**Kick-off: 5-inch FPV racing quadcopter**

Club racers keep asking us for a craft that is ready to fly, and that they can mend between heats. We will build a 5-inch FPV quadcopter racing drone, flown by radio from the live picture of its nose camera. Plan for 6,000 a year at a middle price.

**Flight**
- Each rotor lifts 17 N at full throttle, in bursts of up to ten seconds.
- Payload is 380 g: the owner's battery and an action camera, held by 20 mm straps.
- The battery is 6S lithium polymer, 22.2 V nominal, with an XT60 plug. The smallest pack, 1,050 mAh, must last a two-minute heat.
- The craft weighs under 480 g without battery and action camera.
- It measures under 400 mm across opposite propeller tips, to fit the usual race bag.

**What it must accept**
- 5-inch propellers with a 5 mm bore, so that trackside spares fit.
- Control boards on the 30.5 mm square M3 pattern.
- A 19 mm camera with M2 side threads. Its tilt is set by hand from level to 40 degrees up, and must survive a 50 g knock.
- A 5.8 GHz video antenna with an SMA thread, a GPS module and a lost-craft buzzer.

**Use**
- Dry weather, grass and dust, with frequent crashes. In a head-on hit against a flat gate post, 30 mm wide, the lens must not be the first thing to touch, whatever its tilt.
- When a crash breaks one corner of the frame, the pilot gets flying again with hex keys and a spare, without soldering.

**Our shop**
We make small airframes, motors and boards. We have no supply of carbon-fibre laminate, and we do not wind stators.

Please report any target that you can't meet or can't prove on paper.

---

**Thrust first, because everything hangs on it**

Four rotors at 17 N give 68 N. The pieces tally to about 462 g and the leads to some 14 g; with chips and solder I reckon on 480 g for the craft. With 380 g on top it flies at 0.86 kg, or 8.4 N, and full thrust is just over eight times that. At full thrust the payload presses on the deck with 68 × 0.38 / 0.86 = 30 N.

A 129 mm propeller sweeps 0.0131 m². Lifting 17 N with it takes at least 17^1.5 / √(2 × 1.225 × 0.0131) = 390 W. A real blade needs far more; I expect 0.216 N m at 29,000 rpm, about 660 W. That calls for a direct-drive outrunner. I choose a bought stator, 23 mm across and 6.5 mm high, wound for 1,770 rpm/V. It gives 5.4 mN m per ampere, so the propeller draws 40 A. The motor offers 0.22 N m for seconds and 0.097 N m for good, so the peak has almost no margin. At 29,000 rpm the back-EMF is 16.4 V, which leaves 5.8 V of the nominal supply for losses.

**Four corners that come off**

A one-piece frame would be light and simple, but it needs a sheet of roughly 180 × 200 mm, and one broken tip means rebuilding the craft. I use four separate arms between a bottom and a middle plate. Each arm is held by two M3 screws. A third screw, which carries the boards, sits in a slot that is open toward the root. The pilot takes off the motor and foot, peels off the lead cover, removes two screws, slackens the stack screw and slides the arm out. The leads stay soldered. One arm, turned over, serves the mirrored corners.

A square layout is the obvious plan. At the same 226 mm diagonal, though, it would bring the propellers to about 1 mm from the front corners of the deck. I spread the rotors to 169 mm across and 150 mm fore and aft. The deck corners then have about 4 mm, and the front and rear discs are 21 mm apart.

Carbon laminate is out, so the choice for the arm is phenolic laminate or aluminium. Aluminium 4 mm thick would weigh a little less than 8 mm phenolic and be stiffer. But a crash can leave it slightly bent, with a rotor quietly out of true. Phenolic springs back or breaks visibly, and it insulates. I take phenolic, 8 mm thick and 10.4 mm wide. The worst section, 58 mm from the motor, has 6 × 17 × 58 / (11.1 × 8²) = 8 MPa, against a strength of the order of 100. Stiffness sets the thickness: at full thrust a 5 mm arm would bend 2.5 mm and lean its rotor by 3 degrees, while 8 mm bends 17 × 69³ / (3 × 7,000 × 444) = 0.6 mm. The rotor then leans less than a degree and moves about 0.3 mm inward, so roughly 3.5 mm remains at the deck corner and 3 mm at the sides of the nose.

The arms and all three plates are routed from sheet, which needs no moulds and suits 6,000 craft a year. The plates are 2.5, 2.5 and 2 mm thick.

**Motor and propeller**

Base and bell are turned from 7075 aluminium and then milled for air. A 1.1 mm steel ring carries the flux of fourteen magnets. The shaft is hardened 420 stainless, running in two 684 bearings; 17 N along the axis is little for them. It ends in an M5 thread for standard propellers. A locknut drawn to 500 N holds the hub with about 2 × 500 × 0.25 × 4 mm = 1 N m, over four times the peak torque; 110 N would still do once the hub has crept.

The propellers are moulded in polycarbonate, in two hands. Our moulds fill down to 0.85 mm at the trailing edge, which costs some efficiency. I estimate 43 MPa at the blade's root blend against a yield of 62, still to be spin-tested.

**A 23 mm bay**

The speed controller lies lowest and the flight controller above it, each on 6.6 mm silicone grommets and the 30.5 mm pattern. The stack screws are 35 mm long and end 1 mm below the deck. The receiver is taped to the flight controller, so the deck lifts off without a wire attached, and 5.3 mm remains above it for the front strap. The video transmitter has its own bay behind, over a vent.

One board with twelve half bridges drives all the motors. Three leads run along each arm under a polycarbonate channel. The plugs have four, five, six or eight ways, so a 5 V plug can't enter the 9 V socket. The battery leads are pinched in a clip on the right guard, so a tug doesn't reach the solder.

**The nose takes the hit**

A wall meets the propellers first, but a 30 mm post passes between the front pair, which are 40 mm apart. Routed side plates would be cheap, but they would give thin edges to hit. I use two investment-cast 316 sides, 5.5 mm wide, joining the bottom plate to the deck on feet 7 mm high; one casting serves both sides. At every tilt the lens stays about 2 mm behind their front, and moulded TPU bumpers add another 2 mm.

The camera turns between two nylon plates. A wave spring under each pivot screw presses with 40 N. Four rubbing faces at about 1.8 mm radius and a friction of 0.3 hold 4 × 40 × 0.3 × 1.8 = 86 N mm. A 50 g knock puts 3.9 N on the 8 g camera, or 12 N mm if its mass sits 3 mm off the pivot. Stop screws in curved slots limit the tilt to 0 and 45 degrees.

Guards, feet and tail holder are TPU too. They push over standoffs or share the motor screws, so they add few fasteners. The motor screws are 12 mm long and tighten on 1 mm steel sleeves in the feet, which keep their tips 0.4 mm inside the motor's base and so off the windings.

**Building it**

The middle plate gets its press nuts and transmitter first. Bottom plate, arms and middle plate are stacked on jig pins and screwed together, then the standoffs and the finished nose go on. Motors with their feet follow, then the lead covers. The speed controller is soldered in before the flight controller covers it. Guards, tail, deck and pads close the craft. The antenna and propellers come last.

**Against the memo**

- 17 N a rotor: to be tested. The motor's peak torque barely covers it. If the blade needs more, it must get less pitch, or the motor a larger stator.
- Ten-second bursts: to be tested. At 4 × 42 A I estimate some 50 W of heat in the speed controller, which relies on propeller wash. The XT60 is rated at 60 A and sees about 170 A, nearly three times that: unless its maker vouches for ten seconds, the firmware must cap the bursts lower or the buyer must agree to a larger plug. After ten seconds the flight controller's firmware caps the total at 40 A, which still leaves about 17 × (10 / 40)^(2/3) = 6.7 N a rotor and asks 0.216 × 6.7 / 17 = 0.085 N m of each motor, within its 0.097; the test must also set how long the plug then needs to cool.
- 380 g payload: met, with thrust over eight times the flying weight. The deck's weakest section, 11 mm wide beside the cross, sees at most 6 × 30 × 52 / 4 / (11 × 2²) = 53 MPa of some 100. 20 mm straps: met. The front one lies in a notch 21 mm wide at the bottom, with the front pad cut to match; at 17 mm it would bunch at its edges. The rear one has slots 23 mm long.
- Two-minute heat: 80% of 1,050 mAh at an expected average of 20 A gives 2.5 minutes; to be tested.
- Under 480 g: not proven. The pieces and leads make 462 + 14 = 476 g before chips and solder, so the craft may come out over the limit; to be weighed. At the 480 g I reckon on it misses, so weight must come off, first from the steel cage sides.
- Under 400 mm: met, 355 mm.
- Propeller bore, board pattern, camera and SMA thread: met, with a 5 mm shaft, M3 screws 30.5 mm apart, 19 mm between the camera plates, M2 screws through them, and a 1/4-36 jack. GPS and buzzer sit in the tail.
- Tilt to 40 degrees: met, 45. The 50 g knock: met by calculation.
- Lens behind the structure: met at every tilt, by about 2 mm; the sides are 21.5 mm apart, too close for the 30 mm post to enter.
- Corner repair without soldering: met, if the motor survives.
- Grass, dust and repeated crashes: to be tested. The motors are open for cooling, with only shields on their bearings.
- Middle price: not costed; to be done before release.

The main weakness is the arms. Even 0.6 mm of bend may trouble the flight controller's tuning; test flights must show whether it tunes, and until they do I would not race the craft hard. The stiffness also costs some 36 g against 5 mm arms, which takes up the margin in weight. The same outline in 5 mm carbon would bend about 0.3 mm, so a supply is worth finding, and becomes a must if the craft doesn't tune. There is also no fuse or switch: the radio stops the motors, and only pulling the plug isolates the battery. Whether to add a fuse is still to be asked of the buyer.

design.py (build123d, millimetres) builds the pieces and their assembly, and ends with product, the parts list, where each made piece names the folder of its shop programs. Its other words: bodies: what moves as one, the first standing still; joins: how the copies of a body hold; joints: a tree, each at 0 in the pose drawn; holds_by: the pair that keeps a setting, or hand, or load; stops: copies that meet at the end of a range; cables: drawn only; order: each copy with the way it comes from, and how far; show: about six seconds of the product at work; carries: the load of its use; yearly: how many are made in a year; spec: the ratings, loads, sizes and flows of such a product; drives: what moves each axis; tools: tool points with their payload; balances: it walks, flies, swims or balances. Part 1 of 2:

FILE: design.py
"""A 5-inch FPV quadcopter. +x points to the tail, -y to the craft's left."""
import math
from functools import cache

from build123d import *


# ---------------------------------------------------------------- layout
MOTOR_X, MOTOR_Y = 75, 84.5
ARM_R = math.hypot(MOTOR_X, MOTOR_Y)
ARM_ANGLE = math.degrees(math.atan2(MOTOR_Y, MOTOR_X))
CORNERS = [(-1, -1), (-1, 1), (1, -1), (1, 1)]  # front left, front right, rear left, rear right
BLADE_ANGLES = [99.5, 135.5, 77.5, 43]
PLATE_T, ARM_T, TOP_T, PAD_T = 2.5, 8, 2, 3
FOOT_H, BAY_H = 11, 23
Z_BOTTOM, Z_ARM = FOOT_H - PLATE_T, FOOT_H
Z_MIDDLE = Z_ARM + ARM_T
Z_BAY = Z_MIDDLE + PLATE_T
Z_TOP = Z_BAY + BAY_H
Z_DECK = Z_TOP + TOP_T
POST_X, POST_Y = 26, 16
TAIL_X, TAIL_Y = 73.3, 10.3
CAGE_X, CAGE_Y = -58, 13.5
STACK, SMALL_STACK = 30.5, 20  # the standard board patterns, M3 and M2
MOTOR_PCD = 16  # the standard 16 x 16 motor pattern: four M3, 16 apart across the axis
EAR_R = 39  # outer arm screw, from the middle
VTX_X = 51
M3_CLEAR, M2_CLEAR = 3.2, 2.2
PRESS_NUT_HOLE, PRESS_NUT_D, PRESS_NUT_H = 4.2, 5.6, 1.5  # its shank, and its flange on the plate
PITCH = {2: 0.4, 2.5: 0.45, 3: 0.5, 5: 0.8}
DRAFT = 1


def on_arm(along, across=0.0):
    """Plan position of a point on the rear right arm; across is positive toward the craft's side."""
    c, s = math.cos(math.radians(ARM_ANGLE)), math.sin(math.radians(ARM_ANGLE))
    return along * c - across * s, along * s + across * c


def to_arm(x, y):
    """The reverse: along and across the arm."""
    c, s = math.cos(math.radians(ARM_ANGLE)), math.sin(math.radians(ARM_ANGLE))
    return x * c + y * s, y * c - x * s


def four(x, y, about=0):
    return [(about + a * x, b * y) for a, b in CORNERS]


def pair(x, y):
    return [(x, -y), (x, y)]


def both_sides(half):
    """Corners (x, y, radius) of one side, followed by their mirror image about the x axis."""
    return half + [(x, -y, r) for x, y, r in reversed(half) if y]


def turned_end(corners):
    return [(-x, y, r) for x, y, r in reversed(corners) if x]


# ---------------------------------------------------------------- frame outlines, as corners (x, y, radius)
MOTOR_PAD = [(-21, 5.2, 25), (-11.5, 6.3, 5), (-6.4, 12, 4), (0, 8, 4), (6.4, 12, 4), (12.8, 4.6, 7), (21.5, 2.6, 2.4)]
MOTOR_HOLES = four(MOTOR_PCD / 2 * math.sqrt(0.5), MOTOR_PCD / 2 * math.sqrt(0.5))
SHAFT_RELIEF = 7
ROOT_GAP = 0.03  # each root stops this far short of the craft's two centre planes, so that the four clock each other
ARM_ROOT = [(55, -5.2, 40), (*to_arm(31.5, 16.5), 6), (*to_arm(29.5, 11), 4), (*to_arm(20, ROOT_GAP), 1.5), (*to_arm(7, ROOT_GAP), 1),
            (*to_arm(ROOT_GAP, 6.5), 1), (*to_arm(ROOT_GAP, 11), 2), (60, 5.2, 0)]
STACK_SLOT_W = 3.4  # lets an arm slide out past the stack screw
EAR, SHORT_EAR = ([(*on_arm(end, 5.8), 5), (*on_arm(end, -7), 5)] for end in (45.5, 43.8))
WAIST = [(0, 14, 14)]
BOTTOM_PLATE = both_sides([(-63.5, 16.5, 2), (-31, 16.5, 4), *turned_end(EAR), *WAIST, *EAR, (32, 15, 6), (27.5, 7, 6)])
NOSE_SLOTS = [(-39, -9, 18), (-34, 0, 20), (-39, 9, 18)]  # x, y, length
NOSE_SLOT_W = 5
MIDDLE_PLATE = both_sides([(-22.5, 7, 6), (-31.5, 13, 4), *turned_end(SHORT_EAR), *WAIST, *SHORT_EAR, (31, 18, 1.5), (40, 18, 10), (45, 16, 10), (56, 16, 10),
                           (63, 18, 5), (69.3, 18, 2.5), (71, 14.5, 2), (77, 13.5, 3.2), (77, 6.5, 3), (72, 4, 3)])
VENT_D = 12  # under the stack and the transmitter
TOP_PLATE = both_sides([(-49, 9.6, 9.5), (-61.8, 9.6, 1), (-61.8, 17, 1.5), (-54, 17, 15), (-42, 14.8, 40), (-31, 17, 10), (-26, 20.3, 4),
                        (-21, 17, 4), (-13.5, 17, 1.5), (-10.5, 13, 2), (10.5, 13, 2), (13.5, 17, 1.5), (21, 17, 4), (26, 20.3, 4), (31, 17, 6),
                        (42, 15.5, 30), (53, 17.3, 25), (68, 14, 10), (77, 14, 3.5), (77, 6.5, 3), (67.3, 6.5, 6.4)])
DECK_SLOTS = [(-36.5, -9, 18), (-31, 0, 18), (-36.5, 9, 18), (41.5, -9, 23), (41.5, 9, 23), (60.5, -8.6, 7), (60.5, 8.6, 7)]
DECK_SLOT_W = 4
DECK_PIN_X = -19.5
CHEVRON = both_sides([(9.5, 0, 1.2), (15.5, 10, 1.1), (22, 10, 1.1), (15.8, 0, 1)])
CROSS_HALF = [(3, 0, 0.5), (8.3, 7.5, 1.1), (3, 7.5, 1.1), (0, 3.4, 0.5)]
CROSS = both_sides(CROSS_HALF + turned_end(CROSS_HALF))
PAD_WING = [(9.3, 0, 1), (15.3, 10.2, 1), (21.3, 11.2, 1), (22.6, 13.2, 0.6), (21.8, 16.6, 0.8), (13.7, 16.6, 1), (10.7, 12.8, 1)]
FRONT_PAD = both_sides(PAD_WING + turned_end(PAD_WING))
REAR_PAD = both_sides([(16.5, 0, 1), (23, 10.7, 1), (28.3, 12.6, 1), (30.8, 16.7, 0.8), (42, 15.3, 25), (53, 17, 25), (68.5, 13.6, 0.6), (66, 10.8, 0.6),
                       (57.3, 10.8, 0.8), (56, 6.3, 0.6), (53.7, 6.3, 0.6), (52.5, 11, 0.8), (30, 11, 1), (23.8, 0, 1)])
TREAD_PITCH, TREAD_W, TREAD_DEPTH, TREAD_ANGLE = 2, 0.9, 0.6, 40
POST_D, POST_THREAD = 5, 9

# ---------------------------------------------------------------- nose, as side views about the spacer's axis
NOSE_X, NOSE_Z = -67.5, 13.5
CAGE_W = 5.5
CAGE_IN = CAGE_Y - CAGE_W / 2
CAGE_LOW, CAGE_HIGH = Z_ARM - NOSE_Z, Z_TOP - NOSE_Z
CAGE_FLOOR, CAGE_ROOF = CAGE_LOW + 7, CAGE_HIGH - 4  # the high foot makes up for the arms' thickness
CAGE_BOW = [(-5, 30.3, 13), (-12, 20.5, 15), (-11.8, 8, 8), (-1.8, -3.3, 3)]
CAGE = [(5.5, CAGE_HIGH + TOP_T, 0.4), *CAGE_BOW, (3.5, -3.3, 0.3), (3.5, CAGE_LOW, 0.3), (14, CAGE_LOW, 0.5), (14, CAGE_FLOOR, 1), (-3.4, CAGE_FLOOR, 3),
        (-9.3, 9.5, 5), (-9.5, 19.7, 12), (-3.6, 28, 9), (3, 29.6, 1.5), (5.5, CAGE_ROOF, 1), (13.5, CAGE_ROOF, 1), (13.5, CAGE_HIGH, 0.4), (5.5, CAGE_HIGH, 0)]
SPACER_D, SPACER_THREAD = 4, 6.5  # as long as the camera is wide
BUMPER = [(2.4, -4.8, 1.6), (5, -2.4, 1.6), (5, 2.8, 1.6), (2.8, 4.8, 1.6), (-1.4, 4.8, 1.6), (-3.6, 3.8, 1.6), (-8.8, 9, 4), (-10, 19.5, 1.2), (-14, 19, 1.6),
          (-14.2, 7.4, 4), (-10.9, 2.9, 1.6), (-8.3, 2.2, 1.2), (-2.5, -4.8, 2.5)]
BUMPER_T, BUMPER_SEAT, BUMPER_WRAP_END = 2.6, 1.2, 2
BUMPER_WAIST, BUMPER_WAIST_W, BUMPER_WAIST_DEPTH = (-5.2, 3.2), 5, 0.6  # the shallow hollow between the shield and the screw's boss
CAMERA_W, CAMERA_TILT, TILT_RANGE = 19, 28, 45  # the standard 19 mm micro camera, M2 side threads
PIVOT = (4, 14)
STOP_R, STOP_ANGLE = 6.3, 55  # the camera's second side thread, with the lens level
CHEEK_T, CHEEK_PRESS = 2.7, 0.04  # the panel is this much too high for the cage, above and below
WAVE_T = 0.5  # a wave spring under each pivot screw, drawn flat at its fitted height
CHEEK_BACK = [(13.5, 23.5, 3), (14.4, 19.4, 0.8), (13.2, 17.9, 0.6), (17, 14.8, 1.5), (18.5, 11.8, 2)]
CHEEK_STEP_AT, CHEEK_STEP = 25, 0.3  # the inner face steps back under the deck
CHEEK_FRONT = [(-3.2, 17.5, 5), (-0.3, 22, 2), (3.3, 23.3, 1.5)]
CHEEK = [*CHEEK_FRONT, (4, CAGE_HIGH - 0.2, 1.5), (13.5, CAGE_HIGH - 0.2, 1.5), *CHEEK_BACK, (15.5, CAGE_FLOOR - 3.8, 2), (3.6, CAGE_FLOOR - 3.8, 0.3), (3.6, -3.6, 3.4), (-3.6, -3.6, 3.4)]
CHEEK_PANEL = [*CHEEK_FRONT, (3.65, CAGE_ROOF + CHEEK_PRESS, 0.3), (13.5, CAGE_ROOF + CHEEK_PRESS, 0.3), *CHEEK_BACK, (16.5, CAGE_FLOOR - CHEEK_PRESS, 0.3), (-1, CAGE_FLOOR - CHEEK_PRESS, 1), (-3.3, 7.5, 1)]

# ---------------------------------------------------------------- guards, feet, covers, tail
GUARD_OUT, GUARD_WALL, GUARD_H, GUARD_HALF, GUARD_PARTING = 9.7, 1.8, 20, 19, 17
SLEEVE_D, SLEEVE_BORE = 8.4, POST_D - 0.2  # the soft sleeves stretch over the standoffs
SLEEVE_LOW, SLEEVE_HIGH = 3.5, 18.5
LEAD_D = 4.4  # 12 AWG silicone wire
CLIP = [(26.3, 9.4), (31, 8.4)]  # the two leads, from the guard's origin
CLIP_ANGLE, CLIP_BORE, CLIP_MOUTH = -12, LEAD_D - 0.2, 2.8  # it pinches the leads, so that a tug doesn't reach their pads
FOOT_WALL, FOOT_RIM, FOOT_CUP_FROM = 1.6, 5.4, 12.5
# A motor screw tightens on a steel sleeve in the foot, which keeps its tip 0.4 inside the motor's base; the rim of its head squeezes the foot by a tenth
FOOT_SLEEVE_D, FOOT_SLEEVE_H, FOOT_SEAT = 4.5, 1, 1.1
FOOT_PYRAMID = [(0, 36, 16.2), (-9, 2.6, 1.2)]  # z, half length, half width
FOOT_TAIL = [(-20.5, 0, 0), (-20.5, -0.8, 0), (-2, -FOOT_H, 0), (30, -FOOT_H, 0), (30, 0, 0)]
COVER_FROM, COVER_L, COVER_W, COVER_H, COVER_WALL = 48.5, 39, 8.2, 3.5, 1.2
PHASE_D, PHASE_PITCH = 1.7, 1.8  # 20 AWG silicone wire
TAIL_W, TAIL_ROOF = 26, 2.5
TAIL_ROOM_HALF, TAIL_ROOM_DEPTH = 10.9, 8  # its hollow's half width, so far under the middle plate's top
ANTENNA_LEAN = 28
SMA_SEAT = (8.2, 19.8)  # x, z on the holder's slope
SMA_D, SMA_PITCH, SMA_AF, SMA_HOLE = 6.35, 0.706, 8, 6.5  # SMA, 1/4-36 UNS
GPS_S, GPS_L, GPS_W, GPS_T, GPS_PLAY = 11.8, 11, 17, 4, 0.15  # its middle down the slope, its sizes and the play round it
SMA_FLANGE = 2  # the jack's hexagon, which a pocket under the roof keeps from turning
GPS_LEAD_X, GPS_LEAD_HOLE = 15.5, (3.6, 9)  # the tail's plug passes through it
DIPOLE = (23.2, -3.1)
DIPOLE_D, DIPOLE_BORE, DIPOLE_SLIT, DIPOLE_HALF = 3.6, 3.4, 2.7, 68.5

# ---------------------------------------------------------------- motor, heights from the arm's top face
BASE_T, BASE_D, BASE_FOOT_D, TUBE_D, TUBE_TOP, LAND_D = 3.4, 27, 22.4, 11, 13.5, 7.6
BASE_VENT, BASE_NICK = (7, 5.8), (11, 3.4)  # from which radius, how wide: the vents between the four legs, and the nick that forks each leg
BEARING_BORE, BEARING_D, BEARING_W = 4, 9, 4  # 684ZZ
SEAT_D = BEARING_D + 0.02  # room for retaining compound
O_RING_CORD, O_RING_GAP = 1, 0.8  # squeezed by a fifth, it takes up the bearings' end play
BEARING_Z = [2.2, TUBE_TOP - BEARING_W]
STATOR_D, STATOR_H, STATOR_Z, TEETH = 23, 6.5, 6.3, 12
AIR_GAP, MAGNET_T, MAGNET_H, MAGNET_ARC, POLES = 0.2, 1, 7, 19, 14
MAGNET_TOP = STATOR_Z + (STATOR_H + MAGNET_H) / 2
RING_ID = STATOR_D + 2 * (AIR_GAP + MAGNET_T)
RING_OD, RING_H, RING_TOP = 27.6, 8, 12.4
GLUE_GAP = 0.03
BELL_D, BELL_LOW, BELL_EAVES, BELL_ROOF, BELL_RIM, BELL_CROWN, BELL_TOP, BELL_BOSS_D = 29.2, 4.2, 15.3, 16.3, 16.3, 17.6, 19.5, 10
BELL_BORE = 24  # the shoulder over the flux ring
NOTCH_FROM, NOTCH_TO, NOTCH_R, NOTCH_PLAY = 8.5, 13.65, 1, 0.05  # a notch in that shoulder gives each magnet its pitch and its height
SPOKE_GROUPS, SPOKE_W, WINDOW_W, WINDOW_FROM, WINDOW_TO, WINDOW_FLOOR = 6, 0.8, 2.8, 5.4, 13.3, 14.3
SHAFT_D, SHAFT_TOP, COLLAR_D, COLLAR_Z, SHAFT_PRESS = 5, 33, 7, TUBE_TOP + O_RING_GAP, 0.03  # M5 propeller shaft
SHAFT_THREAD_FROM, SHAFT_HOLLOW, SHAFT_TAP = 24.5, (2.5, 10), (2.5, 6)
HUB_D, HUB_H, HUB_BORE = 13.2, 6.8, 5.2
GATE_R, GATE_ANGLE, GATE_WELL_D, GATE_WELL_DEPTH = 4.4, 60, 2.4, 0.7  # under the nut's flange the gate's scar lies in a well; two more keep the balance
# Blade rows: radius, leading edge, trailing edge (both from the blade's centre line), height of mid-chord, pitch angle, thickness
BLADE = [(4.5, 4.2, -4.2, 3, 20, 3.6), (9, 3.8, -3.6, 3, 28, 3.2), (15, 5.8, -4.4, 3.1, 31, 2.3), (22, 7.6, -5.4, 3.1, 28, 1.8), (30, 7.6, -5.7, 3.3, 26, 1.55),
         (39, 6.7, -5.6, 3.5, 23, 1.45), (48, 5.4, -5.2, 3.6, 20, 1.4), (56, 4.1, -4.6, 3.7, 17, 1.35), (61.5, 2.8, -4.1, 3.8, 15, 1.3), (64.6, 0.3, -3.8, 3.9, 14, 1.3)]
BLADE_BLEND = 0.7  # all round each root, into the hub
BLADE_EDGE, BLADE_CAMBER = 0.85, 0.04  # the trailing edge and the tips are as thin as the mould fills in PC
FOIL = [(0, 0), (0.2, 0.6), (0.45, 0.95), (0.68, 1), (0.87, 0.7), (0.965, 0.1)]  # share of the chord from the trailing edge, fullness

# ---------------------------------------------------------------- electronics
BOARD_T, BOARD_HOLE, SHEET_T = 1.6, 4, 0.5
GROMMET_D, GROMMET_H = 6.5, 6.6  # the stack screws stand 3.3 out of their lock nuts
Z_GROMMETS = [Z_BAY + PRESS_NUT_H + k * GROMMET_H for k in (0, 1)]
Z_ESC, Z_FC = (z + (GROMMET_H - BOARD_T) / 2 for z in Z_GROMMETS)
# Each battery pad has a tab of its own, and the capacitor lies in the notch between them
ESC = both_sides([(-19.5, 19.3, 3), (-13.3, 19.3, 1), (-12.4, 22, 1), (12.4, 22, 1), (13.3, 19.3, 1), (19.5, 19.3, 3), (19.5, 11.8, 1), (24.4, 11.8, 1), (24.4, 5.6, 1), (18.6, 5.6, 1)])
PHASE_PADS = [(x, 20.1) for x in (2, 6, 10)]  # of the rear right motor; the others mirror it
BATTERY_PADS, BATTERY_HOLE = pair(21.1, 8.7), 3.2  # plus, minus; each lead's stripped end goes down through its pad
CAP_D, CAP_L, CAP_X, CAP_LEG_X, CAP_PITCH, CAP_LEG_HOLE = 10, 16, 19, 16.8, 5, 0.9
CAP_PAD_T = 1.5  # beds the can on the middle plate
Z_CAP = Z_BAY + CAP_PAD_T + CAP_D / 2
FC_W = 37
PROCESSOR_W, PROCESSOR_H = 10, 1.5  # LQFP-64
VTX_GAP, VTX_FINS_H = 3, 5
Z_VTX = Z_BAY + VTX_GAP
RECEIVER_L, RECEIVER_W, RECEIVER_T = 18, 11, 4  # taped on the flight controller's processor, so that the deck lifts off freely
Z_RECEIVER = Z_FC + BOARD_T + PROCESSOR_H
BUZZER_AT, BUZZER_D, BUZZER_H = (14.5, 1), 9, 5.5  # x, z inside the tail's right wall
SOCKET_DEPTH, SOCKET_H, PLUG_OUT = 4.25, 2.95, 1.8  # JST SH, 1 mm pitch
# Sockets: ways, middle of the mouth in plan, the way it faces, top of its board. The 9 V socket is the narrowest, so that no 5 V plug goes into it
SOCKETS = {"esc": (8, (-18.9, -5.3), 180, Z_ESC + BOARD_T), "harness": (8, (-17.9, -5.3), 180, Z_FC + BOARD_T), "camera": (5, (-17.9, 6), 180, Z_FC + BOARD_T),
           "video": (4, (17.9, -6.5), 0, Z_FC + BOARD_T), "tail": (6, (17.9, 5.5), 0, Z_FC + BOARD_T)}
USB_Y, USB_H = 16.5, 7.5  # the USB-C socket stands upright at the right edge; its plug comes down past the deck's waist
USB_LEG_D, USB_LEGS, USB_PEG_D, USB_PEG_X = 0.7, [(x, USB_Y + y) for x, y in four(2.4, 2.15)], 0.66, 3.75
RECEIVER_PADS = [(-5 + 1.8 * k, -16.9) for k in range(4)]
XT60_AT, XT60_LEAN = (26.5, 25.5, 55), 10  # the plug stands up beside the battery and leans forward: mated too, it is outside the propeller's disc


# ================================================================ sketches
def outline(corners, plane=Plane.XY):
    """The face within straight lines from corner to corner, each corner rounded by its third number."""
    if sum(a[0] * b[1] - a[1] * b[0] for a, b in zip(corners, corners[1:] + corners[:1])) < 0:
        corners = corners[::-1]
    points = [Vector(x, y) for x, y, _ in corners]
    ends = []
    for k, (p, (_, _, radius)) in enumerate(zip(points, corners)):
        back, on = (points[k - 1] - p).normalized(), (points[(k + 1) % len(points)] - p).normalized()
        half = math.acos(back.dot(on)) / 2
        reach = radius / math.tan(half)
        ends.append((p + back * reach, p + (back + on).normalized() * (radius / math.sin(half) - radius), p + on * reach))
    with BuildSketch(plane) as sketch:
        with BuildLine():
            for k, (start, middle, end) in enumerate(ends):
                assert (start - ends[k - 1][2]).dot(points[k] - points[k - 1]) > 0, f"no room for the radius at {corners[k]}"
                Line(ends[k - 1][2], start)
                if corners[k][2]:
                    ThreePointArc(start, middle, end)
        make_face()
    return sketch.sketch.face()


def grown(corners, margin):
    """The corners of an outline that runs a margin further out."""
    way = math.copysign(1, sum(a[0] * b[1] - a[1] * b[0] for a, b in zip(corners, corners[1:] + corners[:1])))
    points, result = [Vector(x, y) for x, y, _ in corners], []
    for k, (p, (_, _, radius)) in enumerate(zip(points, corners)):
        a, b = (p - points[k - 1]).normalized(), (points[(k + 1) % len(points)] - p).normalized()
        moved = p + Vector(a.Y + b.Y, -a.X - b.X) * (way * margin / (1 + a.dot(b)))
        result.append((moved.X, moved.Y, radius and radius + margin * math.copysign(1, way * a.cross(b).Z)))
    return result


def drafted(corners, z, height, angle=DRAFT):
    """A prism that narrows as it leaves the height z, upward or, with a negative height, downward."""
    with BuildPart() as prism:
        extrude(outline(corners, level(z)), abs(height), taper=angle)
        if height < 0:
            mirror(about=level(z), mode=Mode.REPLACE)
    return prism.part


def slots(rows, width):
    with BuildSketch() as sketch:
        for x, y, length in rows:
            with Locations((x, y)):
                SlotOverall(length, width)
    return sketch.sketch


def circles(centres, diameter, plane=Plane.XY):
    with BuildSketch(plane) as sketch:
        with Locations(*centres):
            Circle(diameter / 2)
    return sketch.sketch


def section(points):
    """A half section (radius, z) to revolve."""
    return outline([(r, z, 0) for r, z in points], Plane.XZ)


def level(z):
    return Plane.XY.offset(z)


UP = (Align.CENTER, Align.CENTER, Align.MIN)
DOWN = (Align.CENTER, Align.CENTER, Align.MAX)


# ================================================================ frame
ARM_HOLES = {M3_CLEAR: [(EAR_R, 0), to_arm(POST_X, POST_Y), *[(ARM_R + u, v) for u, v in MOTOR_HOLES]], SHAFT_RELIEF: [(ARM_R, 0)]}
BOTTOM_HOLES = {M3_CLEAR: [*pair(CAGE_X, CAGE_Y), *four(*on_arm(EAR_R)), *four(POST_X, POST_Y), *four(STACK / 2, STACK / 2)], VENT_D: [(0, 0)]}
PRESS_NUTS = [*four(*on_arm(EAR_R)), *four(STACK / 2, STACK / 2)]
MIDDLE_HOLES = {M2_CLEAR: [*four(SMALL_STACK / 2, SMALL_STACK / 2), *four(SMALL_STACK / 2, SMALL_STACK / 2, VTX_X), *four(STACK / 2, STACK / 2, VTX_X)],
                M3_CLEAR: [*four(POST_X, POST_Y), *pair(TAIL_X, TAIL_Y)], PRESS_NUT_HOLE: PRESS_NUTS, VENT_D: [(0, 0), (VTX_X, 0)]}
DECK_SCREWS = [*pair(CAGE_X, CAGE_Y), *four(POST_X, POST_Y), *pair(TAIL_X, TAIL_Y)]
TOP_HOLES = {1.6: [(DECK_PIN_X, 0)], M3_CLEAR: DECK_SCREWS}


def make_arm():
    """Lies along +x from the craft's middle. Turned over, it serves the two other corners."""
    along, across = to_arm(STACK / 2, STACK / 2)
    with BuildPart() as arm:
        with BuildSketch() as plan:
            add(outline(both_sides([(ARM_R + u, v, r) for u, v, r in MOTOR_PAD]) + ARM_ROOT))
            with Locations((along + STACK_SLOT_W / 2 - 12, across)):
                SlotOverall(24, STACK_SLOT_W, mode=Mode.SUBTRACT)
            fillet([v for v in plan.vertices() if v.X < 10 and abs(abs(v.Y - across) - STACK_SLOT_W / 2) < 0.01], 0.6)
        extrude(amount=ARM_T)
        for diameter, centres in ARM_HOLES.items():
            with Locations(*centres):
                Hole(diameter / 2)
    return arm.part


def make_bottom_plate():
    with BuildPart() as plate:
        extrude(outline(BOTTOM_PLATE), PLATE_T)
        extrude(slots(NOSE_SLOTS, NOSE_SLOT_W), PLATE_T, mode=Mode.SUBTRACT)
        for diameter, centres in BOTTOM_HOLES.items():
            with Locations(*centres):
                Hole(diameter / 2)
    return plate.part


def make_middle_plate():
    with BuildPart() as plate:
        extrude(outline(MIDDLE_PLATE), PLATE_T)
        for diameter, centres in MIDDLE_HOLES.items():
            with Locations(*centres):
                Hole(diameter / 2)
    return plate.part


def make_top_plate():
    with BuildPart() as plate:
        extrude(outline(TOP_PLATE), TOP_T)
        extrude(slots(DECK_SLOTS, DECK_SLOT_W), TOP_T, mode=Mode.SUBTRACT)
        for window in (CHEVRON, turned_end(CHEVRON), CROSS):
            extrude(outline(window), TOP_T, mode=Mode.SUBTRACT)
        for diameter, centres in TOP_HOLES.items():
            with Locations(*centres):
                Hole(diameter / 2)
    return plate.part


def battery_pad(corners, windows):
    with BuildPart() as pad:
        extrude(outline(corners), PAD_T)
        for window in windows:
            extrude(outline(window), PAD_T, mode=Mode.SUBTRACT)
        with BuildSketch(level(PAD_T).rotated((0, 0, TREAD_ANGLE))):
            with GridLocations(0, TREAD_PITCH, 1, 61):
                Rectangle(160, TREAD_W)
        extrude(amount=-TREAD_DEPTH, mode=Mode.SUBTRACT)
    return pad.part


def make_front_pad():
    return battery_pad(FRONT_PAD, [CROSS])


def make_rear_pad():
    return battery_pad(REAR_PAD, [])


def tapped_pillar(diameter, length, thread, depth):
    with BuildPart() as pillar:
        Cylinder(diameter / 2, length, align=UP)
        chamfer(pillar.edges().filter_by(GeomType.CIRCLE), 0.2)
        with Locations(level(length), Plane.YX):
            Hole(thread / 2, depth)
        Hole((thread - PITCH[thread]) / 2)
    return pillar.part


def make_standoff():
    return tapped_pillar(POST_D, BAY_H, 3, POST_THREAD)


def make_nose_spacer():
    return tapped_pillar(SPACER_D, CAMERA_W, 2, SPACER_THREAD)


# ================================================================ nose
def cage_casting():
    with BuildPart() as cage:
        extrude(outline(CAGE), CAGE_W / 2, both=True)
    return cage.part


def make_cage_side():
    """The maker's "titanium steel" is taken as 316. One piece serves both sides."""
    with BuildPart() as cage:
        add(cage_casting())
        Hole(M2_CLEAR / 2)
        with Locations((CAGE_X - NOSE_X, 0)):
            Cylinder(1.5, 80, rotation=(90, 0, 0), mode=Mode.SUBTRACT)
    return cage.part


def cage_room():
    """What the cage takes out of the bumper's wrap, below the bumper's flange."""
    behind = [(BUMPER_WRAP_END, CAGE_BOW[-1][1], 0), (BUMPER_WRAP_END, -9, 0), (20, -9, 0), (20, 34, 0), (0, 34, 0)]
    return drafted(grown(CAGE_BOW + behind, 0.1), -CAGE_W, CAGE_W, 0.6)


def make_left_bumper():
    """z = 0 is the cage's outer face."""
    with BuildPart() as bumper:
        add(drafted(BUMPER, 0, -CAGE_W))
        add(cage_room(), mode=Mode.SUBTRACT)
        add(drafted(BUMPER, 0, BUMPER_T))
        fillet(bumper.faces().sort_by(Axis.Z)[-1].edges(), 1)
        with BuildSketch(level(BUMPER_T)):
            with Locations(BUMPER_WAIST):
                Rectangle(20, BUMPER_WAIST_W, rotation=45)
        extrude(amount=-BUMPER_WAIST_DEPTH, taper=50, mode=Mode.SUBTRACT)
        with Locations((0, 0, BUMPER_T)):
            CounterBoreHole(M2_CLEAR / 2, 2.1, BUMPER_T - BUMPER_SEAT)
    return bumper.part


def make_right_bumper():
    with BuildPart() as bumper:
        mirror(make_left_bumper(), Plane.XY)
    return bumper.part


def cheek_step():
    return drafted([(0, CHEEK_STEP_AT, 0), (18, CHEEK_STEP_AT, 0), (18, CAGE_HIGH + 3, 0), (0, CAGE_HIGH + 3, 0)], 0, CHEEK_STEP, 30)


def make_left_camera_plate():
    """z = 0 is the camera's side. The bumper's screw clamps the eye between spacer and cage, and the raised panel wedges between the cage's floor and roof, against turning."""
    with BuildPart() as cheek:
        extrude(outline(CHEEK), CAGE_IN - CAMERA_W / 2)
        extrude(outline(CHEEK_PANEL), CHEEK_T)
        add(cheek_step(), mode=Mode.SUBTRACT)
        with Locations((0, 0), PIVOT):
            Hole(M2_CLEAR / 2)
        with BuildSketch():
            with BuildLine(mode=Mode.PRIVATE) as swing:
                CenterArc(PIVOT, STOP_R, STOP_ANGLE - TILT_RANGE + 0.9, TILT_RANGE - 1.8)
            SlotArc(swing.wire(), M2_CLEAR)
        extrude(amount=CHEEK_T, mode=Mode.SUBTRACT)
    return cheek.part


def make_right_camera_plate():
    with BuildPart() as cheek:
        mirror(make_left_camera_plate(), Plane.XY)
    return cheek.part


# ================================================================ guards, feet, covers, tail
@cache
def make_left_guard():
    """The origin lies midway between its two standoffs, on the middle plate; the panel is toward +y."""
    end = [(16.8, 0, 1), (GUARD_HALF + 0.5, SLEEVE_LOW, 1), (40, SLEEVE_LOW, 0), (40, SLEEVE_HIGH, 0), (GUARD_HALF + 0.5, SLEEVE_HIGH, 1), (17, GUARD_H, 1)]
    wing = [(GUARD_HALF, GUARD_OUT, 4), (POST_X + 2.3, 2.9, 0), (POST_X + 0.9, 1.7, 0), (GUARD_HALF - 0.6, GUARD_OUT - GUARD_WALL, 2.2)]
    sleeve = SLEEVE_D / 2
    lean = math.tan(math.radians(0.6))
    with BuildPart() as guard:
        add(drafted(wing + turned_end(wing), GUARD_PARTING, GUARD_H - GUARD_PARTING, 0.6))
        add(drafted(wing + turned_end(wing), GUARD_PARTING, -GUARD_PARTING, 0.6))
        with Locations((-POST_X, 0, GUARD_PARTING), (POST_X, 0, GUARD_PARTING)):
            Cone(sleeve, sleeve - 3 * lean, 3, align=UP)
            Cone(sleeve - GUARD_PARTING * lean, sleeve, GUARD_PARTING, align=DOWN)
        extrude(outline(end + turned_end(end), Plane.XZ), 20, both=True, mode=Mode.INTERSECT)
        with Locations((-POST_X, 0), (POST_X, 0)):
            Hole(SLEEVE_BORE / 2)
    return guard.part


def make_right_guard():
    """With the clip for the battery leads."""
    middle = (Vector(CLIP[0]) + Vector(CLIP[1])) / 2
    with BuildPart() as guard:
        add(make_left_guard())
        with BuildSketch(level(GUARD_PARTING)):
            SlotCenterPoint(middle, CLIP[1], LEAD_D + 3.6)
            with Locations((POST_X + 1, 4.4)):
                Rectangle(4, 2.6)
        extrude(amount=GUARD_H - GUARD_PARTING)
        with BuildSketch(level(GUARD_PARTING)):
            SlotCenterPoint(middle, CLIP[1], CLIP_BORE)
            with Locations(middle + Vector(0.7, 3.5)):
                Rectangle(CLIP_MOUTH, 5, rotation=CLIP_ANGLE)
        extrude(amount=GUARD_H - GUARD_PARTING, mode=Mode.SUBTRACT)
    return guard.part


def foot_hollows():
    """Room for the shaft screw, and two pockets that core the keel out."""
    with BuildPart() as hollows:
        Cone(SHAFT_RELIEF / 2 - 1.8, SHAFT_RELIEF / 2, 7.5, align=DOWN)
        for side in (-1, 1):
            add(drafted(both_sides([(side * 5, 1.6, 1), (side * 13, 1.6, 1)]), 0, -3.4, 3))
    return hollows.part


def make_foot():
    """The origin is on the motor's axis, at the arm's underside. The cup at +x wraps the arm's tip."""
    pad = both_sides([(-26, 5.2, 0), *MOTOR_PAD])
    sole = both_sides([(-26, 5.2, 0), *MOTOR_PAD[:-2], (12.9, 4.6 + FOOT_WALL, 5), (21.7 + FOOT_WALL, 2.4 + FOOT_WALL, 3.7)])
    rim = [(FOOT_CUP_FROM, -1, 0), (FOOT_CUP_FROM, 1, 0), (FOOT_CUP_FROM + 3.5, FOOT_RIM - 0.1, 2), (30, FOOT_RIM - 0.1, 0), (30, -1, 0)]
    with BuildPart() as cup:
        add(drafted(sole, 0, FOOT_RIM))
        extrude(outline(rim, Plane.XZ), 15, both=True, mode=Mode.INTERSECT)
        add(drafted(grown(pad, 0.15), FOOT_RIM, -FOOT_RIM - 1, 0.6), mode=Mode.SUBTRACT)
    with BuildPart() as foot:
        loft([outline([(u, 0, 0), (0, v, 0), (-u, 0, 0), (0, -v, 0)], level(z)) for z, u, v in FOOT_PYRAMID], ruled=True)
        add(drafted(sole, 0, -FOOT_H), mode=Mode.INTERSECT)
        extrude(outline(FOOT_TAIL, Plane.XZ), 15, both=True, mode=Mode.INTERSECT)
        revolve(outline([(0, -FOOT_H, 0), (3.4, -FOOT_H, 1.2), (7.5, -5.5, 0), (0, -5.5, 0)], Plane.XZ), Axis.Z)
        add(cup.part)
        add(foot_hollows(), mode=Mode.SUBTRACT)
        with Locations(*MOTOR_HOLES):
            Hole((FOOT_SLEEVE_D - 0.2) / 2)
        with Locations(*[(u, v, -FOOT_SEAT) for u, v in MOTOR_HOLES]):
            Cone(3.15, 3, FOOT_H - FOOT_SEAT, align=DOWN, mode=Mode.SUBTRACT)
    return foot.part


COVER_SECTION = both_sides([(0, COVER_W / 2, 0), (COVER_H, COVER_W / 2, 0.6)]) + both_sides([(0, COVER_WALL - COVER_W / 2, 0), (COVER_H - COVER_WALL, COVER_WALL - COVER_W / 2, 0.4)])  # z, y


def make_lead_cover():
    with BuildPart() as cover:
        extrude(outline(COVER_SECTION, Plane.ZY), COVER_L, dir=(1, 0, 0))
    return cover.part


def slope(s, lift=0):
    """x, z of a point s down the tail's slope from the antenna's seat, and lift above it."""
    c, n = math.cos(math.radians(ANTENNA_LEAN)), math.sin(math.radians(ANTENNA_LEAN))
    return SMA_SEAT[0] + s * c + lift * n, SMA_SEAT[1] - s * n + lift * c


SLOPE = Plane(Pos(SMA_SEAT[0], 0, SMA_SEAT[1]) * Rot(0, ANTENNA_LEAN, 0))


def tail_room():
    """The hollow under the tail's roof, open downward and to the front, with the pocket for the jack's hexagon"""
    ceiling = -TAIL_ROOF - SMA_FLANGE
    side = [(-1, -TAIL_ROOM_DEPTH, 0), (-1, slope(-5.5, ceiling)[1], 0), (*slope(-5.5, ceiling), 0), (*slope(4.8, ceiling), 0), (10.6, 11.6, 0), (*slope(18.6, -GPS_T - 2), 0), (26, 1, 0), (26.3, -TAIL_ROOM_DEPTH, 0)]
    plan = both_sides([(-2, 6.5, 0), (3, 6.5, 1), (6.5, TAIL_ROOM_HALF, 2), (28, TAIL_ROOM_HALF, 0)])
    with BuildPart() as room:
        add(drafted(plan, -TAIL_ROOM_DEPTH, BAY_H + TAIL_ROOM_DEPTH))
        extrude(outline(side, Plane.XZ), TAIL_W, both=True, mode=Mode.INTERSECT)
        with BuildSketch(SLOPE.offset(-TAIL_ROOF)):
            RegularPolygon((SMA_AF - 0.1) / 2, 6, major_radius=False, rotation=30)
        extrude(amount=-SMA_FLANGE - 0.5)
    return room.part


def gps_pocket():
    """Square to the slope at its floor; the uphill wall then stands upright, so that the mould draws."""
    start, end = GPS_S - GPS_L / 2 - GPS_PLAY, GPS_S + GPS_L / 2 + GPS_PLAY
    lip = slope(start, 0.8 - GPS_T)
    side = [(*slope(start, -GPS_T), 0), (*slope(end, -GPS_T), 0), (*slope(end, 1), 0), (lip[0], lip[1] + 5, 0), (*lip, 0)]
    with BuildPart() as pocket:
        extrude(outline(side, Plane.XZ), GPS_W / 2 + GPS_PLAY, both=True)
    return pocket.part


def make_tail_holder():
    """The origin lies midway between the rear standoffs, on the middle plate."""
    side = [(0, 0, 0), (4.2, 0, 0), (11, -5.9, 1), (26.6, -5.9, 1.5), (28.7, 0, 0), (27.6, 5.5, 2), (*slope(18.6), 1), (*slope(-6.8), 1), (0, BAY_H, 0)]
    plan = both_sides([(-1, TAIL_W / 2, 0), (30, TAIL_W / 2, 0)])
    with BuildPart() as holder:
        add(drafted(plan, 0, BAY_H + 1))
        add(drafted(plan, 0, -7))
        extrude(outline(side, Plane.XZ), TAIL_W, both=True, mode=Mode.INTERSECT)
        add(tail_room(), mode=Mode.SUBTRACT)
        extrude(circles(pair(0, TAIL_Y), SLEEVE_D - 0.2), BAY_H, taper=0.6)
        with Locations(*pair(0, TAIL_Y)):
            Hole(SLEEVE_BORE / 2)
        add(gps_pocket(), mode=Mode.SUBTRACT)
        with Locations(SLOPE):
            Hole(SMA_HOLE / 2, TAIL_ROOF)
        with BuildSketch():
            with Locations((GPS_LEAD_X, 0)):
                RectangleRounded(*GPS_LEAD_HOLE, 0.6)
        extrude(amount=BAY_H, taper=-0.6, mode=Mode.SUBTRACT)
        with BuildSketch(Plane.XZ):
            with Locations(DIPOLE):
                Circle(DIPOLE_BORE / 2)
                Rectangle(DIPOLE_SLIT, 5, align=(Align.CENTER, Align.MAX))
        extrude(amount=TAIL_W, both=True, mode=Mode.SUBTRACT)
    return holder.part


# ================================================================ motor and propeller
BASE_SECTION = [(BEARING_D / 2 + 0.3, 0), (BASE_FOOT_D / 2, 0), (BASE_D / 2, BASE_T - 0.8), (BASE_D / 2, BASE_T), (TUBE_D / 2 + 0.7, BASE_T), (TUBE_D / 2 + 0.7, STATOR_Z),
                (TUBE_D / 2 - GLUE_GAP / 2, STATOR_Z), (TUBE_D / 2 - GLUE_GAP / 2, TUBE_TOP - 0.3), (TUBE_D / 2 - 0.3, TUBE_TOP), (BEARING_D / 2 + 0.3, TUBE_TOP), (SEAT_D / 2, TUBE_TOP - 0.3),
                (SEAT_D / 2, BEARING_Z[1]), (LAND_D / 2, BEARING_Z[1]), (LAND_D / 2, BEARING_Z[0] + BEARING_W), (SEAT_D / 2, BEARING_Z[0] + BEARING_W), (SEAT_D / 2, 0.3)]


def base_windows():
    """A quarter of the base: a vent, and the nick in the next leg. The leads leave by the vent toward -x."""
    with BuildSketch() as windows:
        for (start, width), angle in ((BASE_VENT, 0), (BASE_NICK, 45)):
            with PolarLocations(start, 1, angle):
                RectangleRounded(BASE_D / 2 + 2 - start, width, 1.6, align=(Align.MIN, Align.CENTER))
    return windows.sketch


def make_motor_base():
    with BuildPart() as base:
        revolve(section(BASE_SECTION), Axis.Z)
        with BuildSketch():
            with PolarLocations(0, 4):
                add(base_windows())
        extrude(amount=BASE_T, mode=Mode.SUBTRACT)
        extrude(circles(MOTOR_HOLES, 3), BASE_T, mode=Mode.SUBTRACT)
    return base.part


BELL_SECTION = [(RING_OD / 2 + 0.2, BELL_LOW), (BELL_D / 2 - 0.3, BELL_LOW), (BELL_D / 2, BELL_LOW + 1.4), (BELL_D / 2, BELL_RIM - 0.5), (BELL_D / 2 - 0.5, BELL_RIM), (BELL_BOSS_D / 2, BELL_CROWN),
                (BELL_BOSS_D / 2, BELL_TOP), (SHAFT_D / 2, BELL_TOP), (SHAFT_D / 2, BELL_ROOF + 0.3), (SHAFT_D / 2 + 0.3, BELL_ROOF), (BELL_BOSS_D / 2, BELL_ROOF), (BELL_BORE / 2, BELL_EAVES), (BELL_BORE / 2, RING_TOP), (RING_OD / 2, RING_TOP),
                (RING_OD / 2, BELL_LOW + 0.2)]


def bell_windows():
    """One of six groups: two slots between three parallel spokes, and the triangle before the next group."""
    across = (SPOKE_W + WINDOW_W) / 2
    half = math.radians(180 / SPOKE_GROUPS)
    apex = (1.5 * SPOKE_W + WINDOW_W) / math.sin(half)
    with BuildSketch() as windows:
        for side in (-1, 1):
            end = math.sqrt((WINDOW_TO - WINDOW_W / 2) ** 2 - across**2)
            SlotCenterPoint(((WINDOW_FROM + WINDOW_W / 2 + end) / 2, side * across), (end, side * across), WINDOW_W)
        rim = WINDOW_TO - 0.15
        add(outline(both_sides([(apex, 0, 0.8), (rim, (rim - apex) * math.tan(half), 0.8)])), rotation=math.degrees(half))
    return windows.sketch


MAGNET_NOTCH = both_sides([(x, x * math.tan(math.radians(MAGNET_ARC / 2)) + NOTCH_PLAY, NOTCH_R) for x in (NOTCH_FROM, NOTCH_TO)])


def make_bell():
    with BuildPart() as bell:
        revolve(section(BELL_SECTION), Axis.Z)
        with BuildSketch(level(WINDOW_FLOOR)):
            with PolarLocations(0, SPOKE_GROUPS):
                add(bell_windows())
        extrude(amount=BELL_TOP - WINDOW_FLOOR, mode=Mode.SUBTRACT)
        with BuildSketch(level(RING_TOP)):
            with PolarLocations(0, POLES):
                add(outline(MAGNET_NOTCH))
        extrude(amount=MAGNET_TOP - RING_TOP, mode=Mode.SUBTRACT)
    return bell.part


def make_flux_ring():
    with BuildPart() as ring:
        Cylinder((RING_OD - GLUE_GAP) / 2, RING_H, align=UP)
        chamfer(ring.edges().filter_by(GeomType.CIRCLE).sort_by(Axis.Z)[-1], 0.3)
        Hole(RING_ID / 2)
    return ring.part


def make_shaft():
    """Hardened and ground. The bell is pressed down on to the collar; under it an O-ring bears on the upper bearing's inner ring."""
    journal, seat, top = BEARING_BORE / 2, (SHAFT_D + SHAFT_PRESS) / 2, SHAFT_D / 2
    with BuildPart() as shaft:
        revolve(section([(0, BEARING_Z[0]), (journal - 0.3, BEARING_Z[0]), (journal, BEARING_Z[0] + 0.3), (journal, COLLAR_Z),
                         (COLLAR_D / 2, COLLAR_Z), (COLLAR_D / 2, BELL_ROOF), (seat, BELL_ROOF), (seat, BELL_TOP - 0.5), (top, BELL_TOP), (top, SHAFT_TOP - 0.5), (top - 0.5, SHAFT_TOP), (0, SHAFT_TOP)]), Axis.Z)
        with Locations(level(SHAFT_TOP)):
            Hole(SHAFT_HOLLOW[0] / 2, SHAFT_HOLLOW[1])
        with Locations(Plane.YX.offset(-BEARING_Z[0])):
            Hole(SHAFT_TAP[0] / 2, SHAFT_TAP[1])
    return shaft.part


def camber_line(row, share):
    """The point on a blade row's mean line, from the trailing edge (0) to the leading edge (1)."""
    radius, lead, trail, height, angle, _ = row
    chord = lead - trail
    return Vector(radius, trail + share * chord, height + (share - 0.5) * chord * math.tan(math.radians(angle)) + BLADE_CAMBER * chord * (4 * share * (1 - share) - 0.5))


def aerofoil(row):
    """One curve from the trailing edge's land over the back, round the nose and along the face."""
    back, face = ([camber_line(row, share) + Vector(0, 0, side * (BLADE_EDGE + (row[5] - BLADE_EDGE) * fullness) / 2) for share, fullness in FOIL] for side in (1, -1))
    from_nose = [math.sqrt(1 - share) for share, _ in FOIL]
    with BuildLine() as foil:
        add(Edge.make_spline([*back, camber_line(row, 1), *face[::-1]], parameters=[*(-u for u in from_nose), 0, *from_nose[::-1]]))
        Line(face[0], back[0])
    return Face(foil.wire())


@cache
def make_propeller_ccw():
    """5.1 x 4 inch, three blades; it turns anticlockwise seen from above. The blades rise from flared roots, so that their own pull offsets the thrust's bending."""
    foils = [aerofoil(row) for row in BLADE]
    with BuildPart() as blade:
        loft(foils)
    with BuildPart() as propeller:
        extrude(circles([(0, 0)], HUB_D), HUB_H, taper=1.5)
        with PolarLocations(0, 3):
            add(blade.part)
        fillet(propeller.edges(Select.NEW), BLADE_BLEND)
        extrude(circles([(0, 0)], HUB_BORE), HUB_H, taper=0.6, mode=Mode.SUBTRACT)
        with BuildSketch():  # the hub is cored from below
            with PolarLocations(4.6, 6, 30):
                SlotOverall(3, 1.4, rotation=90)
        extrude(amount=HUB_H - 2, taper=DRAFT, mode=Mode.SUBTRACT)
        with BuildSketch(level(HUB_H)):
            with PolarLocations(GATE_R, 3, GATE_ANGLE):
                Circle(GATE_WELL_D / 2)
        extrude(amount=-GATE_WELL_DEPTH, taper=DRAFT, mode=Mode.SUBTRACT)
    return propeller.part


def make_propeller_cw():
    with BuildPart() as propeller:
        mirror(make_propeller_ccw(), Plane.XZ)
    return propeller.part


def make_stator_core():
    with BuildPart() as core:
        with BuildSketch(level(STATOR_Z)):
            Circle(STATOR_D / 2)
            Circle(STATOR_D / 2 - 0.8, mode=Mode.SUBTRACT)
            with PolarLocations(STATOR_D / 2, TEETH, 180 / TEETH):
                Rectangle(3, 1.4, mode=Mode.SUBTRACT)
            with PolarLocations(8.7, TEETH):
                Rectangle(4.6, 1.7)
            Circle(6.8)
            Circle(TUBE_D / 2, mode=Mode.SUBTRACT)
        extrude(amount=STATOR_H)
    return core.part


def make_winding():
    """Twelve coils, and the ring of links under them at which the three leads end."""
    middle = STATOR_Z + STATOR_H / 2
    with BuildPart() as coil:
        for radius, width, height in ((6.8, 3.3, 9.4), (8.7, 4.3, 10.8), (10.4, 5.1, 10.6)):
            with BuildSketch(Plane.YZ.offset(radius)):
                with Locations((0, middle)):
                    RectangleRounded(width, height, 1.4)
        loft(ruled=True)
        with Locations((8.7, 0, middle)):
            Box(5, 1.7, STATOR_H, mode=Mode.SUBTRACT)
    with BuildPart() as winding:
        revolve(section([(7.4, BASE_T + 0.5), (9.2, BASE_T + 0.5), (9.2, STATOR_Z - 1), (7.4, STATOR_Z - 1)]), Axis.Z)
        with PolarLocations(0, TEETH):
            add(coil.part)
    return winding.part


def make_magnet():
    inner, outer = STATOR_D / 2 + AIR_GAP, (RING_ID - GLUE_GAP) / 2
    with BuildPart() as magnet:
        revolve(section([(inner, 0), (outer, 0), (outer, MAGNET_H), (inner, MAGNET_H)]), Axis.Z, MAGNET_ARC)
    return magnet.part


def make_bearing_outer():
    with BuildPart() as ring:
        revolve(section([(3.8, 0), (BEARING_D / 2, 0), (BEARING_D / 2, BEARING_W), (3.8, BEARING_W), (3.8, BEARING_W - 0.3), (2.85, BEARING_W - 0.3), (2.85, 0.3), (3.8, 0.3)]), Axis.Z)
    return ring.part


def make_o_ring():
    with BuildPart() as ring:
        Torus((BEARING_BORE + O_RING_CORD) / 2, O_RING_CORD / 2)
    return ring.part


def tube(outside, bore, length):
    with BuildPart() as part:
        Cylinder(outside / 2, length, align=UP)
        Hole(bore / 2)
    return part.part


def make_propeller_nut():
    with BuildPart() as nut:
        with BuildSketch():
            RegularPolygon(4, 6, major_radius=False)
        extrude(amount=4.8)
        revolve(section([(0, 0), (5.9, 0), (5.9, 0.8), (3.9, 1.6), (3.9, 5.8), (3.3, 6.5), (0, 6.5)]), Axis.Z)
        Hole(SHAFT_D / 2)
    return nut.part


# ================================================================ standard parts
def screw(thread, length, head, key, socket_depth):
    """head: its half section above the bearing face."""
    with BuildPart() as part:
        revolve(section([(0, -length), (thread * 0.38, -length), (thread / 2, thread * 0.12 - length), (thread / 2, 0), *head, (0, head[-1][1])]), Axis.Z)
        with BuildSketch(level(head[-1][1])):
            RegularPolygon(key / 2, 6, major_radius=False)
        extrude(amount=-socket_depth, mode=Mode.SUBTRACT)
    return part.part


def button_screw(thread, length):
    across, high, key = {3: (5.7, 1.65, 2), 2.5: (4.7, 1.4, 1.5)}[thread]
    rim, crown = across / 2, 0.62 * key
    with BuildPart() as part:
        with BuildSketch(Plane.XZ):
            with BuildLine():
                Polyline((crown, high), (0, high), (0, -length), (thread * 0.38, -length), (thread / 2, thread * 0.12 - length), (thread / 2, 0), (rim, 0), (rim, 0.25))
                RadiusArc((rim, 0.25), (crown, high), -rim)
            make_face()
        revolve(axis=Axis.Z)
        with BuildSketch(level(high)):
            RegularPolygon(key / 2, 6, major_radius=False)
        extrude(amount=-0.65 * high, mode=Mode.SUBTRACT)
    return part.part


def cap_screw_m2(length):
    return screw(2, length, [(1.9, 0), (1.9, 1.8), (1.75, 2)], 1.5, 1.1)


def make_stop_screw():
    with BuildPart() as part:
        Cylinder(1, 5, align=DOWN)
        with BuildSketch():
            RegularPolygon(0.45, 6, major_radius=False)
        extrude(amount=-1.5, mode=Mode.SUBTRACT)
    return part.part


def hex_nut(thread, flats, height):
    with BuildPart() as nut:
        with BuildSketch():
            RegularPolygon(flats / 2, 6, major_radius=False)
        extrude(amount=height)
        revolve(section([(thread / 2, 0), (flats * 0.49, 0), (flats * 0.6, flats * 0.07), (flats * 0.6, height - flats * 0.07), (flats * 0.49, height), (thread / 2, height)]), Axis.Z, mode=Mode.INTERSECT)
    return nut.part


def make_lock_nut():
    with BuildPart() as nut:
        add(hex_nut(3, 5.5, 2.4))
        revolve(section([(1.5, 2.4), (2.6, 2.4), (2.6, 3.6), (2.2, 4), (1.5, 4)]), Axis.Z)
    return nut.part


def make_press_nut():
    """The knurl, which cuts 0.2 a side into the plate, is drawn plain at the hole's size"""
    bore, shank, flange = 1.5, PRESS_NUT_HOLE / 2, PRESS_NUT_D / 2
    with BuildPart() as nut:
        revolve(section([(bore, -PRESS_NUT_H), (shank, -PRESS_NUT_H), (shank, 0), (flange, 0), (flange, PRESS_NUT_H), (bore, PRESS_NUT_H)]), Axis.Z)
    return nut.part


def make_grommet():
    flange, neck = (GROMMET_H - BOARD_T) / 2, BOARD_HOLE / 2
    with BuildPart() as grommet:
        revolve(section([(1.5, 0), (GROMMET_D / 2 - 0.6, 0), (GROMMET_D / 2, 0.8), (GROMMET_D / 2, flange), (neck, flange), (neck, flange + BOARD_T), (GROMMET_D / 2, flange + BOARD_T),
                         (GROMMET_D / 2, GROMMET_H - 0.8), (GROMMET_D / 2 - 0.6, GROMMET_H), (1.5, GROMMET_H)]), Axis.Z)
    return grommet.part

# ================================================================ boards and bought units
FC_HALF = [(6, USB_Y + 3.3, 1), (7.5, FC_W / 2, 1), (FC_W / 2, FC_W / 2, 3), (FC_W / 2, -FC_W / 2, 3)]
FC = FC_HALF + turned_end(FC_HALF)
STACK_SHEET = both_sides([(-21.3, 21.3, 4), (21.3, 21.3, 4)])
VTX_SHEET = both_sides([(-14.7, 14.7, 4.7), (14.7, 14.7, 4.7)])
STACK_SHEET_HOLES = {PRESS_NUT_D + 0.2: four(STACK / 2, STACK / 2), VENT_D: [(0, 0)]}
VTX_SHEET_HOLES = {M3_CLEAR: four(SMALL_STACK / 2, SMALL_STACK / 2), VENT_D: [(0, 0)]}
CAP_HOLES = pair(CAP_LEG_X, CAP_PITCH / 2)  # plus, minus


def flat_piece(corners, thickness, holes):
    with BuildPart() as piece:
        extrude(outline(corners), thickness)
        for diameter, centres in holes.items():
            with Locations(*centres):
                Hole(diameter / 2)
    return piece.part


def make_speed_controller():
    return flat_piece(ESC, BOARD_T, {BOARD_HOLE: four(STACK / 2, STACK / 2), CAP_LEG_HOLE: CAP_HOLES, BATTERY_HOLE: BATTERY_PADS})


def make_flight_controller():
    with BuildPart() as board:
        add(flat_piece(FC, BOARD_T, {BOARD_HOLE: four(STACK / 2, STACK / 2), USB_LEG_D: USB_LEGS, USB_PEG_D: [(-USB_PEG_X, USB_Y)]}))
        extrude(slots([(USB_PEG_X, USB_Y, 1)], 0.58), BOARD_T, mode=Mode.SUBTRACT)
    return board.part


def make_stack_insulator():
    return flat_piece(STACK_SHEET, SHEET_T, STACK_SHEET_HOLES)


def make_transmitter_insulator():
    return flat_piece(VTX_SHEET, SHEET_T, VTX_SHEET_HOLES)


def make_socket(ways):
    """The mouth is at x = 0 and faces +x; z = 0 is the board."""
    with BuildPart() as socket:
        Box(SOCKET_DEPTH, ways + 2, SOCKET_H, align=(Align.MAX, Align.CENTER, Align.MIN))
        with Locations((0, 0, 0.55)):
            Box(3, ways + 0.8, 1.9, align=(Align.MAX, Align.CENTER, Align.MIN), mode=Mode.SUBTRACT)
    return socket.part


def make_plug(ways):
    with BuildPart() as plug:
        with Locations((0, 0, 0.55)):
            Box(3, ways + 0.84, 1.9, align=(Align.MAX, Align.CENTER, Align.MIN))
        with Locations((0, 0, 0.15)):
            Box(PLUG_OUT, ways + 2, SOCKET_H - 0.15, align=(Align.MIN, Align.CENTER, Align.MIN))
    return plug.part


def make_usb_socket():
    """USB type C, upright; z = 0 is the board."""
    with BuildPart() as socket:
        add(block(8.94, 3.2, USB_H, 1.3))
        with BuildSketch(level(USB_H)):
            RectangleRounded(8.34, 2.56, 1.1)
            Rectangle(6.7, 0.7, mode=Mode.SUBTRACT)
        extrude(amount=-6.2, mode=Mode.SUBTRACT)
    return socket.part


def make_capacitor():
    """The can lies along +x from its bung; the legs bend straight down into the speed controller."""
    reach, drop = CAP_X - CAP_LEG_X, Z_CAP - Z_ESC + 0.5
    with BuildPart() as capacitor:
        Cylinder(CAP_D / 2, CAP_L, rotation=(0, 90, 0), align=UP)
        fillet(capacitor.edges().filter_by(GeomType.CIRCLE), 0.7)
        for side in (-1, 1):
            with BuildLine() as leg:
                FilletPolyline([(x, side * CAP_PITCH / 2, z) for x, z in ((0, 0), (-reach, 0), (-reach, -drop))], radius=0.8)
            sweep(circles([(side * CAP_PITCH / 2, 0)], 0.8, Plane.YZ), leg.wire())
    return capacitor.part


def make_capacitor_pad():
    """As the can presses it."""
    with BuildPart() as pad:
        Box(8, 6, CAP_PAD_T + 0.6, align=UP)
        with Locations((0, 0, CAP_PAD_T + CAP_D / 2)):
            Cylinder(CAP_D / 2, 8, rotation=(0, 90, 0), mode=Mode.SUBTRACT)
    return pad.part


def make_transmitter():
    ear = [(STACK / 2 - 3.5, STACK / 2 + 2.6, 3), (STACK / 2 + 2.6, STACK / 2 + 2.6, 2.5), (STACK / 2 + 2.6, STACK / 2 - 3.5, 1), (STACK / 2, STACK / 2 - 4.5, 1)]
    with BuildPart() as unit:
        extrude(outline(both_sides(turned_end(ear) + [(0, STACK / 2, 30)] + ear)), BOARD_T)
        with BuildSketch(level(BOARD_T)):
            RectangleRounded(29, 24.6, 1.5)
        extrude(amount=VTX_FINS_H)
        with Locations((0, 0, BOARD_T + VTX_FINS_H)):
            with GridLocations(0, 2.8, 1, 8):
                Box(30, 1.2, 2.2, align=DOWN, mode=Mode.SUBTRACT)
        with Locations(*four(STACK / 2, STACK / 2)):
            Hole(M2_CLEAR / 2)
    return unit.part


STOP_AT = (STOP_R * math.cos(math.radians(STOP_ANGLE)), STOP_R * math.sin(math.radians(STOP_ANGLE)))


def make_camera():
    """The origin is on the pivot, z runs along it, and the lens looks toward -x."""
    with BuildPart() as camera:
        with BuildSketch(Plane.YZ.offset(-2.2)):
            RectangleRounded(CAMERA_W, CAMERA_W, 2.2)
        extrude(amount=9.2)
        chamfer(camera.faces().sort_by(Axis.X)[0].edges(), 0.8)
        revolve(outline([(-2.2, 0, 0), (-2.2, 7.2, 0), (-4.4, 7.2, 0), (-4.4, 6, 0), (-7, 6, 0), (-7, 7, 0), (-12, 7, 0.6), (-12, 5.2, 0), (-11.2, 4.4, 0), (-11.2, 0, 0)]), Axis.X)
        for side in (-1, 1):
            extrude(circles([(0, 0), STOP_AT], 2, level(side * CAMERA_W / 2)), -side * 3.5, mode=Mode.SUBTRACT)
    return camera.part


def make_lens():
    with BuildPart() as lens:
        with BuildSketch():
            with BuildLine():
                Polyline((-12, 0), (-11.2, 0), (-11.2, 4))
                RadiusArc((-11.2, 4), (-12, 0), -10.4)
            make_face()
        revolve(axis=Axis.X)
    return lens.part


def block(length, width, height, radius):
    with BuildPart() as unit:
        with BuildSketch():
            RectangleRounded(length, width, radius)
        extrude(amount=height)
    return unit.part


def make_buzzer():
    with BuildPart() as buzzer:
        Cylinder(BUZZER_D / 2, BUZZER_H, align=UP)
        with Locations(level(BUZZER_H)):
            Hole(0.9, 1.5)
    return buzzer.part


SMA_NUT_H, SMA_TOP, SMA_FERRULE = 1.8, 7.5, 7


def make_sma_jack():
    """z = 0 is the top of the tail's roof."""
    with BuildPart() as jack:
        with BuildSketch(level(-TAIL_ROOF)):
            RegularPolygon(SMA_AF / 2, 6, major_radius=False, rotation=30)
        extrude(amount=-SMA_FLANGE)
        revolve(section([(0, -SMA_FERRULE), (1.6, -SMA_FERRULE), (1.6, -TAIL_ROOF), (SMA_D / 2, -TAIL_ROOF), (SMA_D / 2, SMA_TOP), (0, SMA_TOP)]), Axis.Z)
    return jack.part


def make_antenna_plug():
    with BuildPart() as plug:
        with BuildSketch(level(4)):
            RegularPolygon(SMA_AF / 2, 6, major_radius=False)
        extrude(amount=5.5)
        revolve(section([(0, 2.5), (3.9, 2.5), (3.9, 10.3), (0, 10.3)]), Axis.Z)
        Cylinder(SMA_D / 2, SMA_TOP, align=UP, mode=Mode.SUBTRACT)
    return plug.part


def make_antenna_stem():
    with BuildPart() as stem:
        revolve(section([(0, 10.3), (3.3, 10.3), (3.3, 18), (2.6, 20.5), (2.5, 28), (1.95, 30), (1.95, 56.5), (0, 56.5)]), Axis.Z)
    return stem.part


def make_antenna_cap():
    with BuildPart() as cap:
        revolve(outline([(0, 56.5, 0), (3.2, 56.5, 0.6), (3.4, 60, 0.6), (6.7, 60.5, 2), (6.7, 74.3, 1.8), (0, 74.3, 0)], Plane.XZ), Axis.Z)
    return cap.part
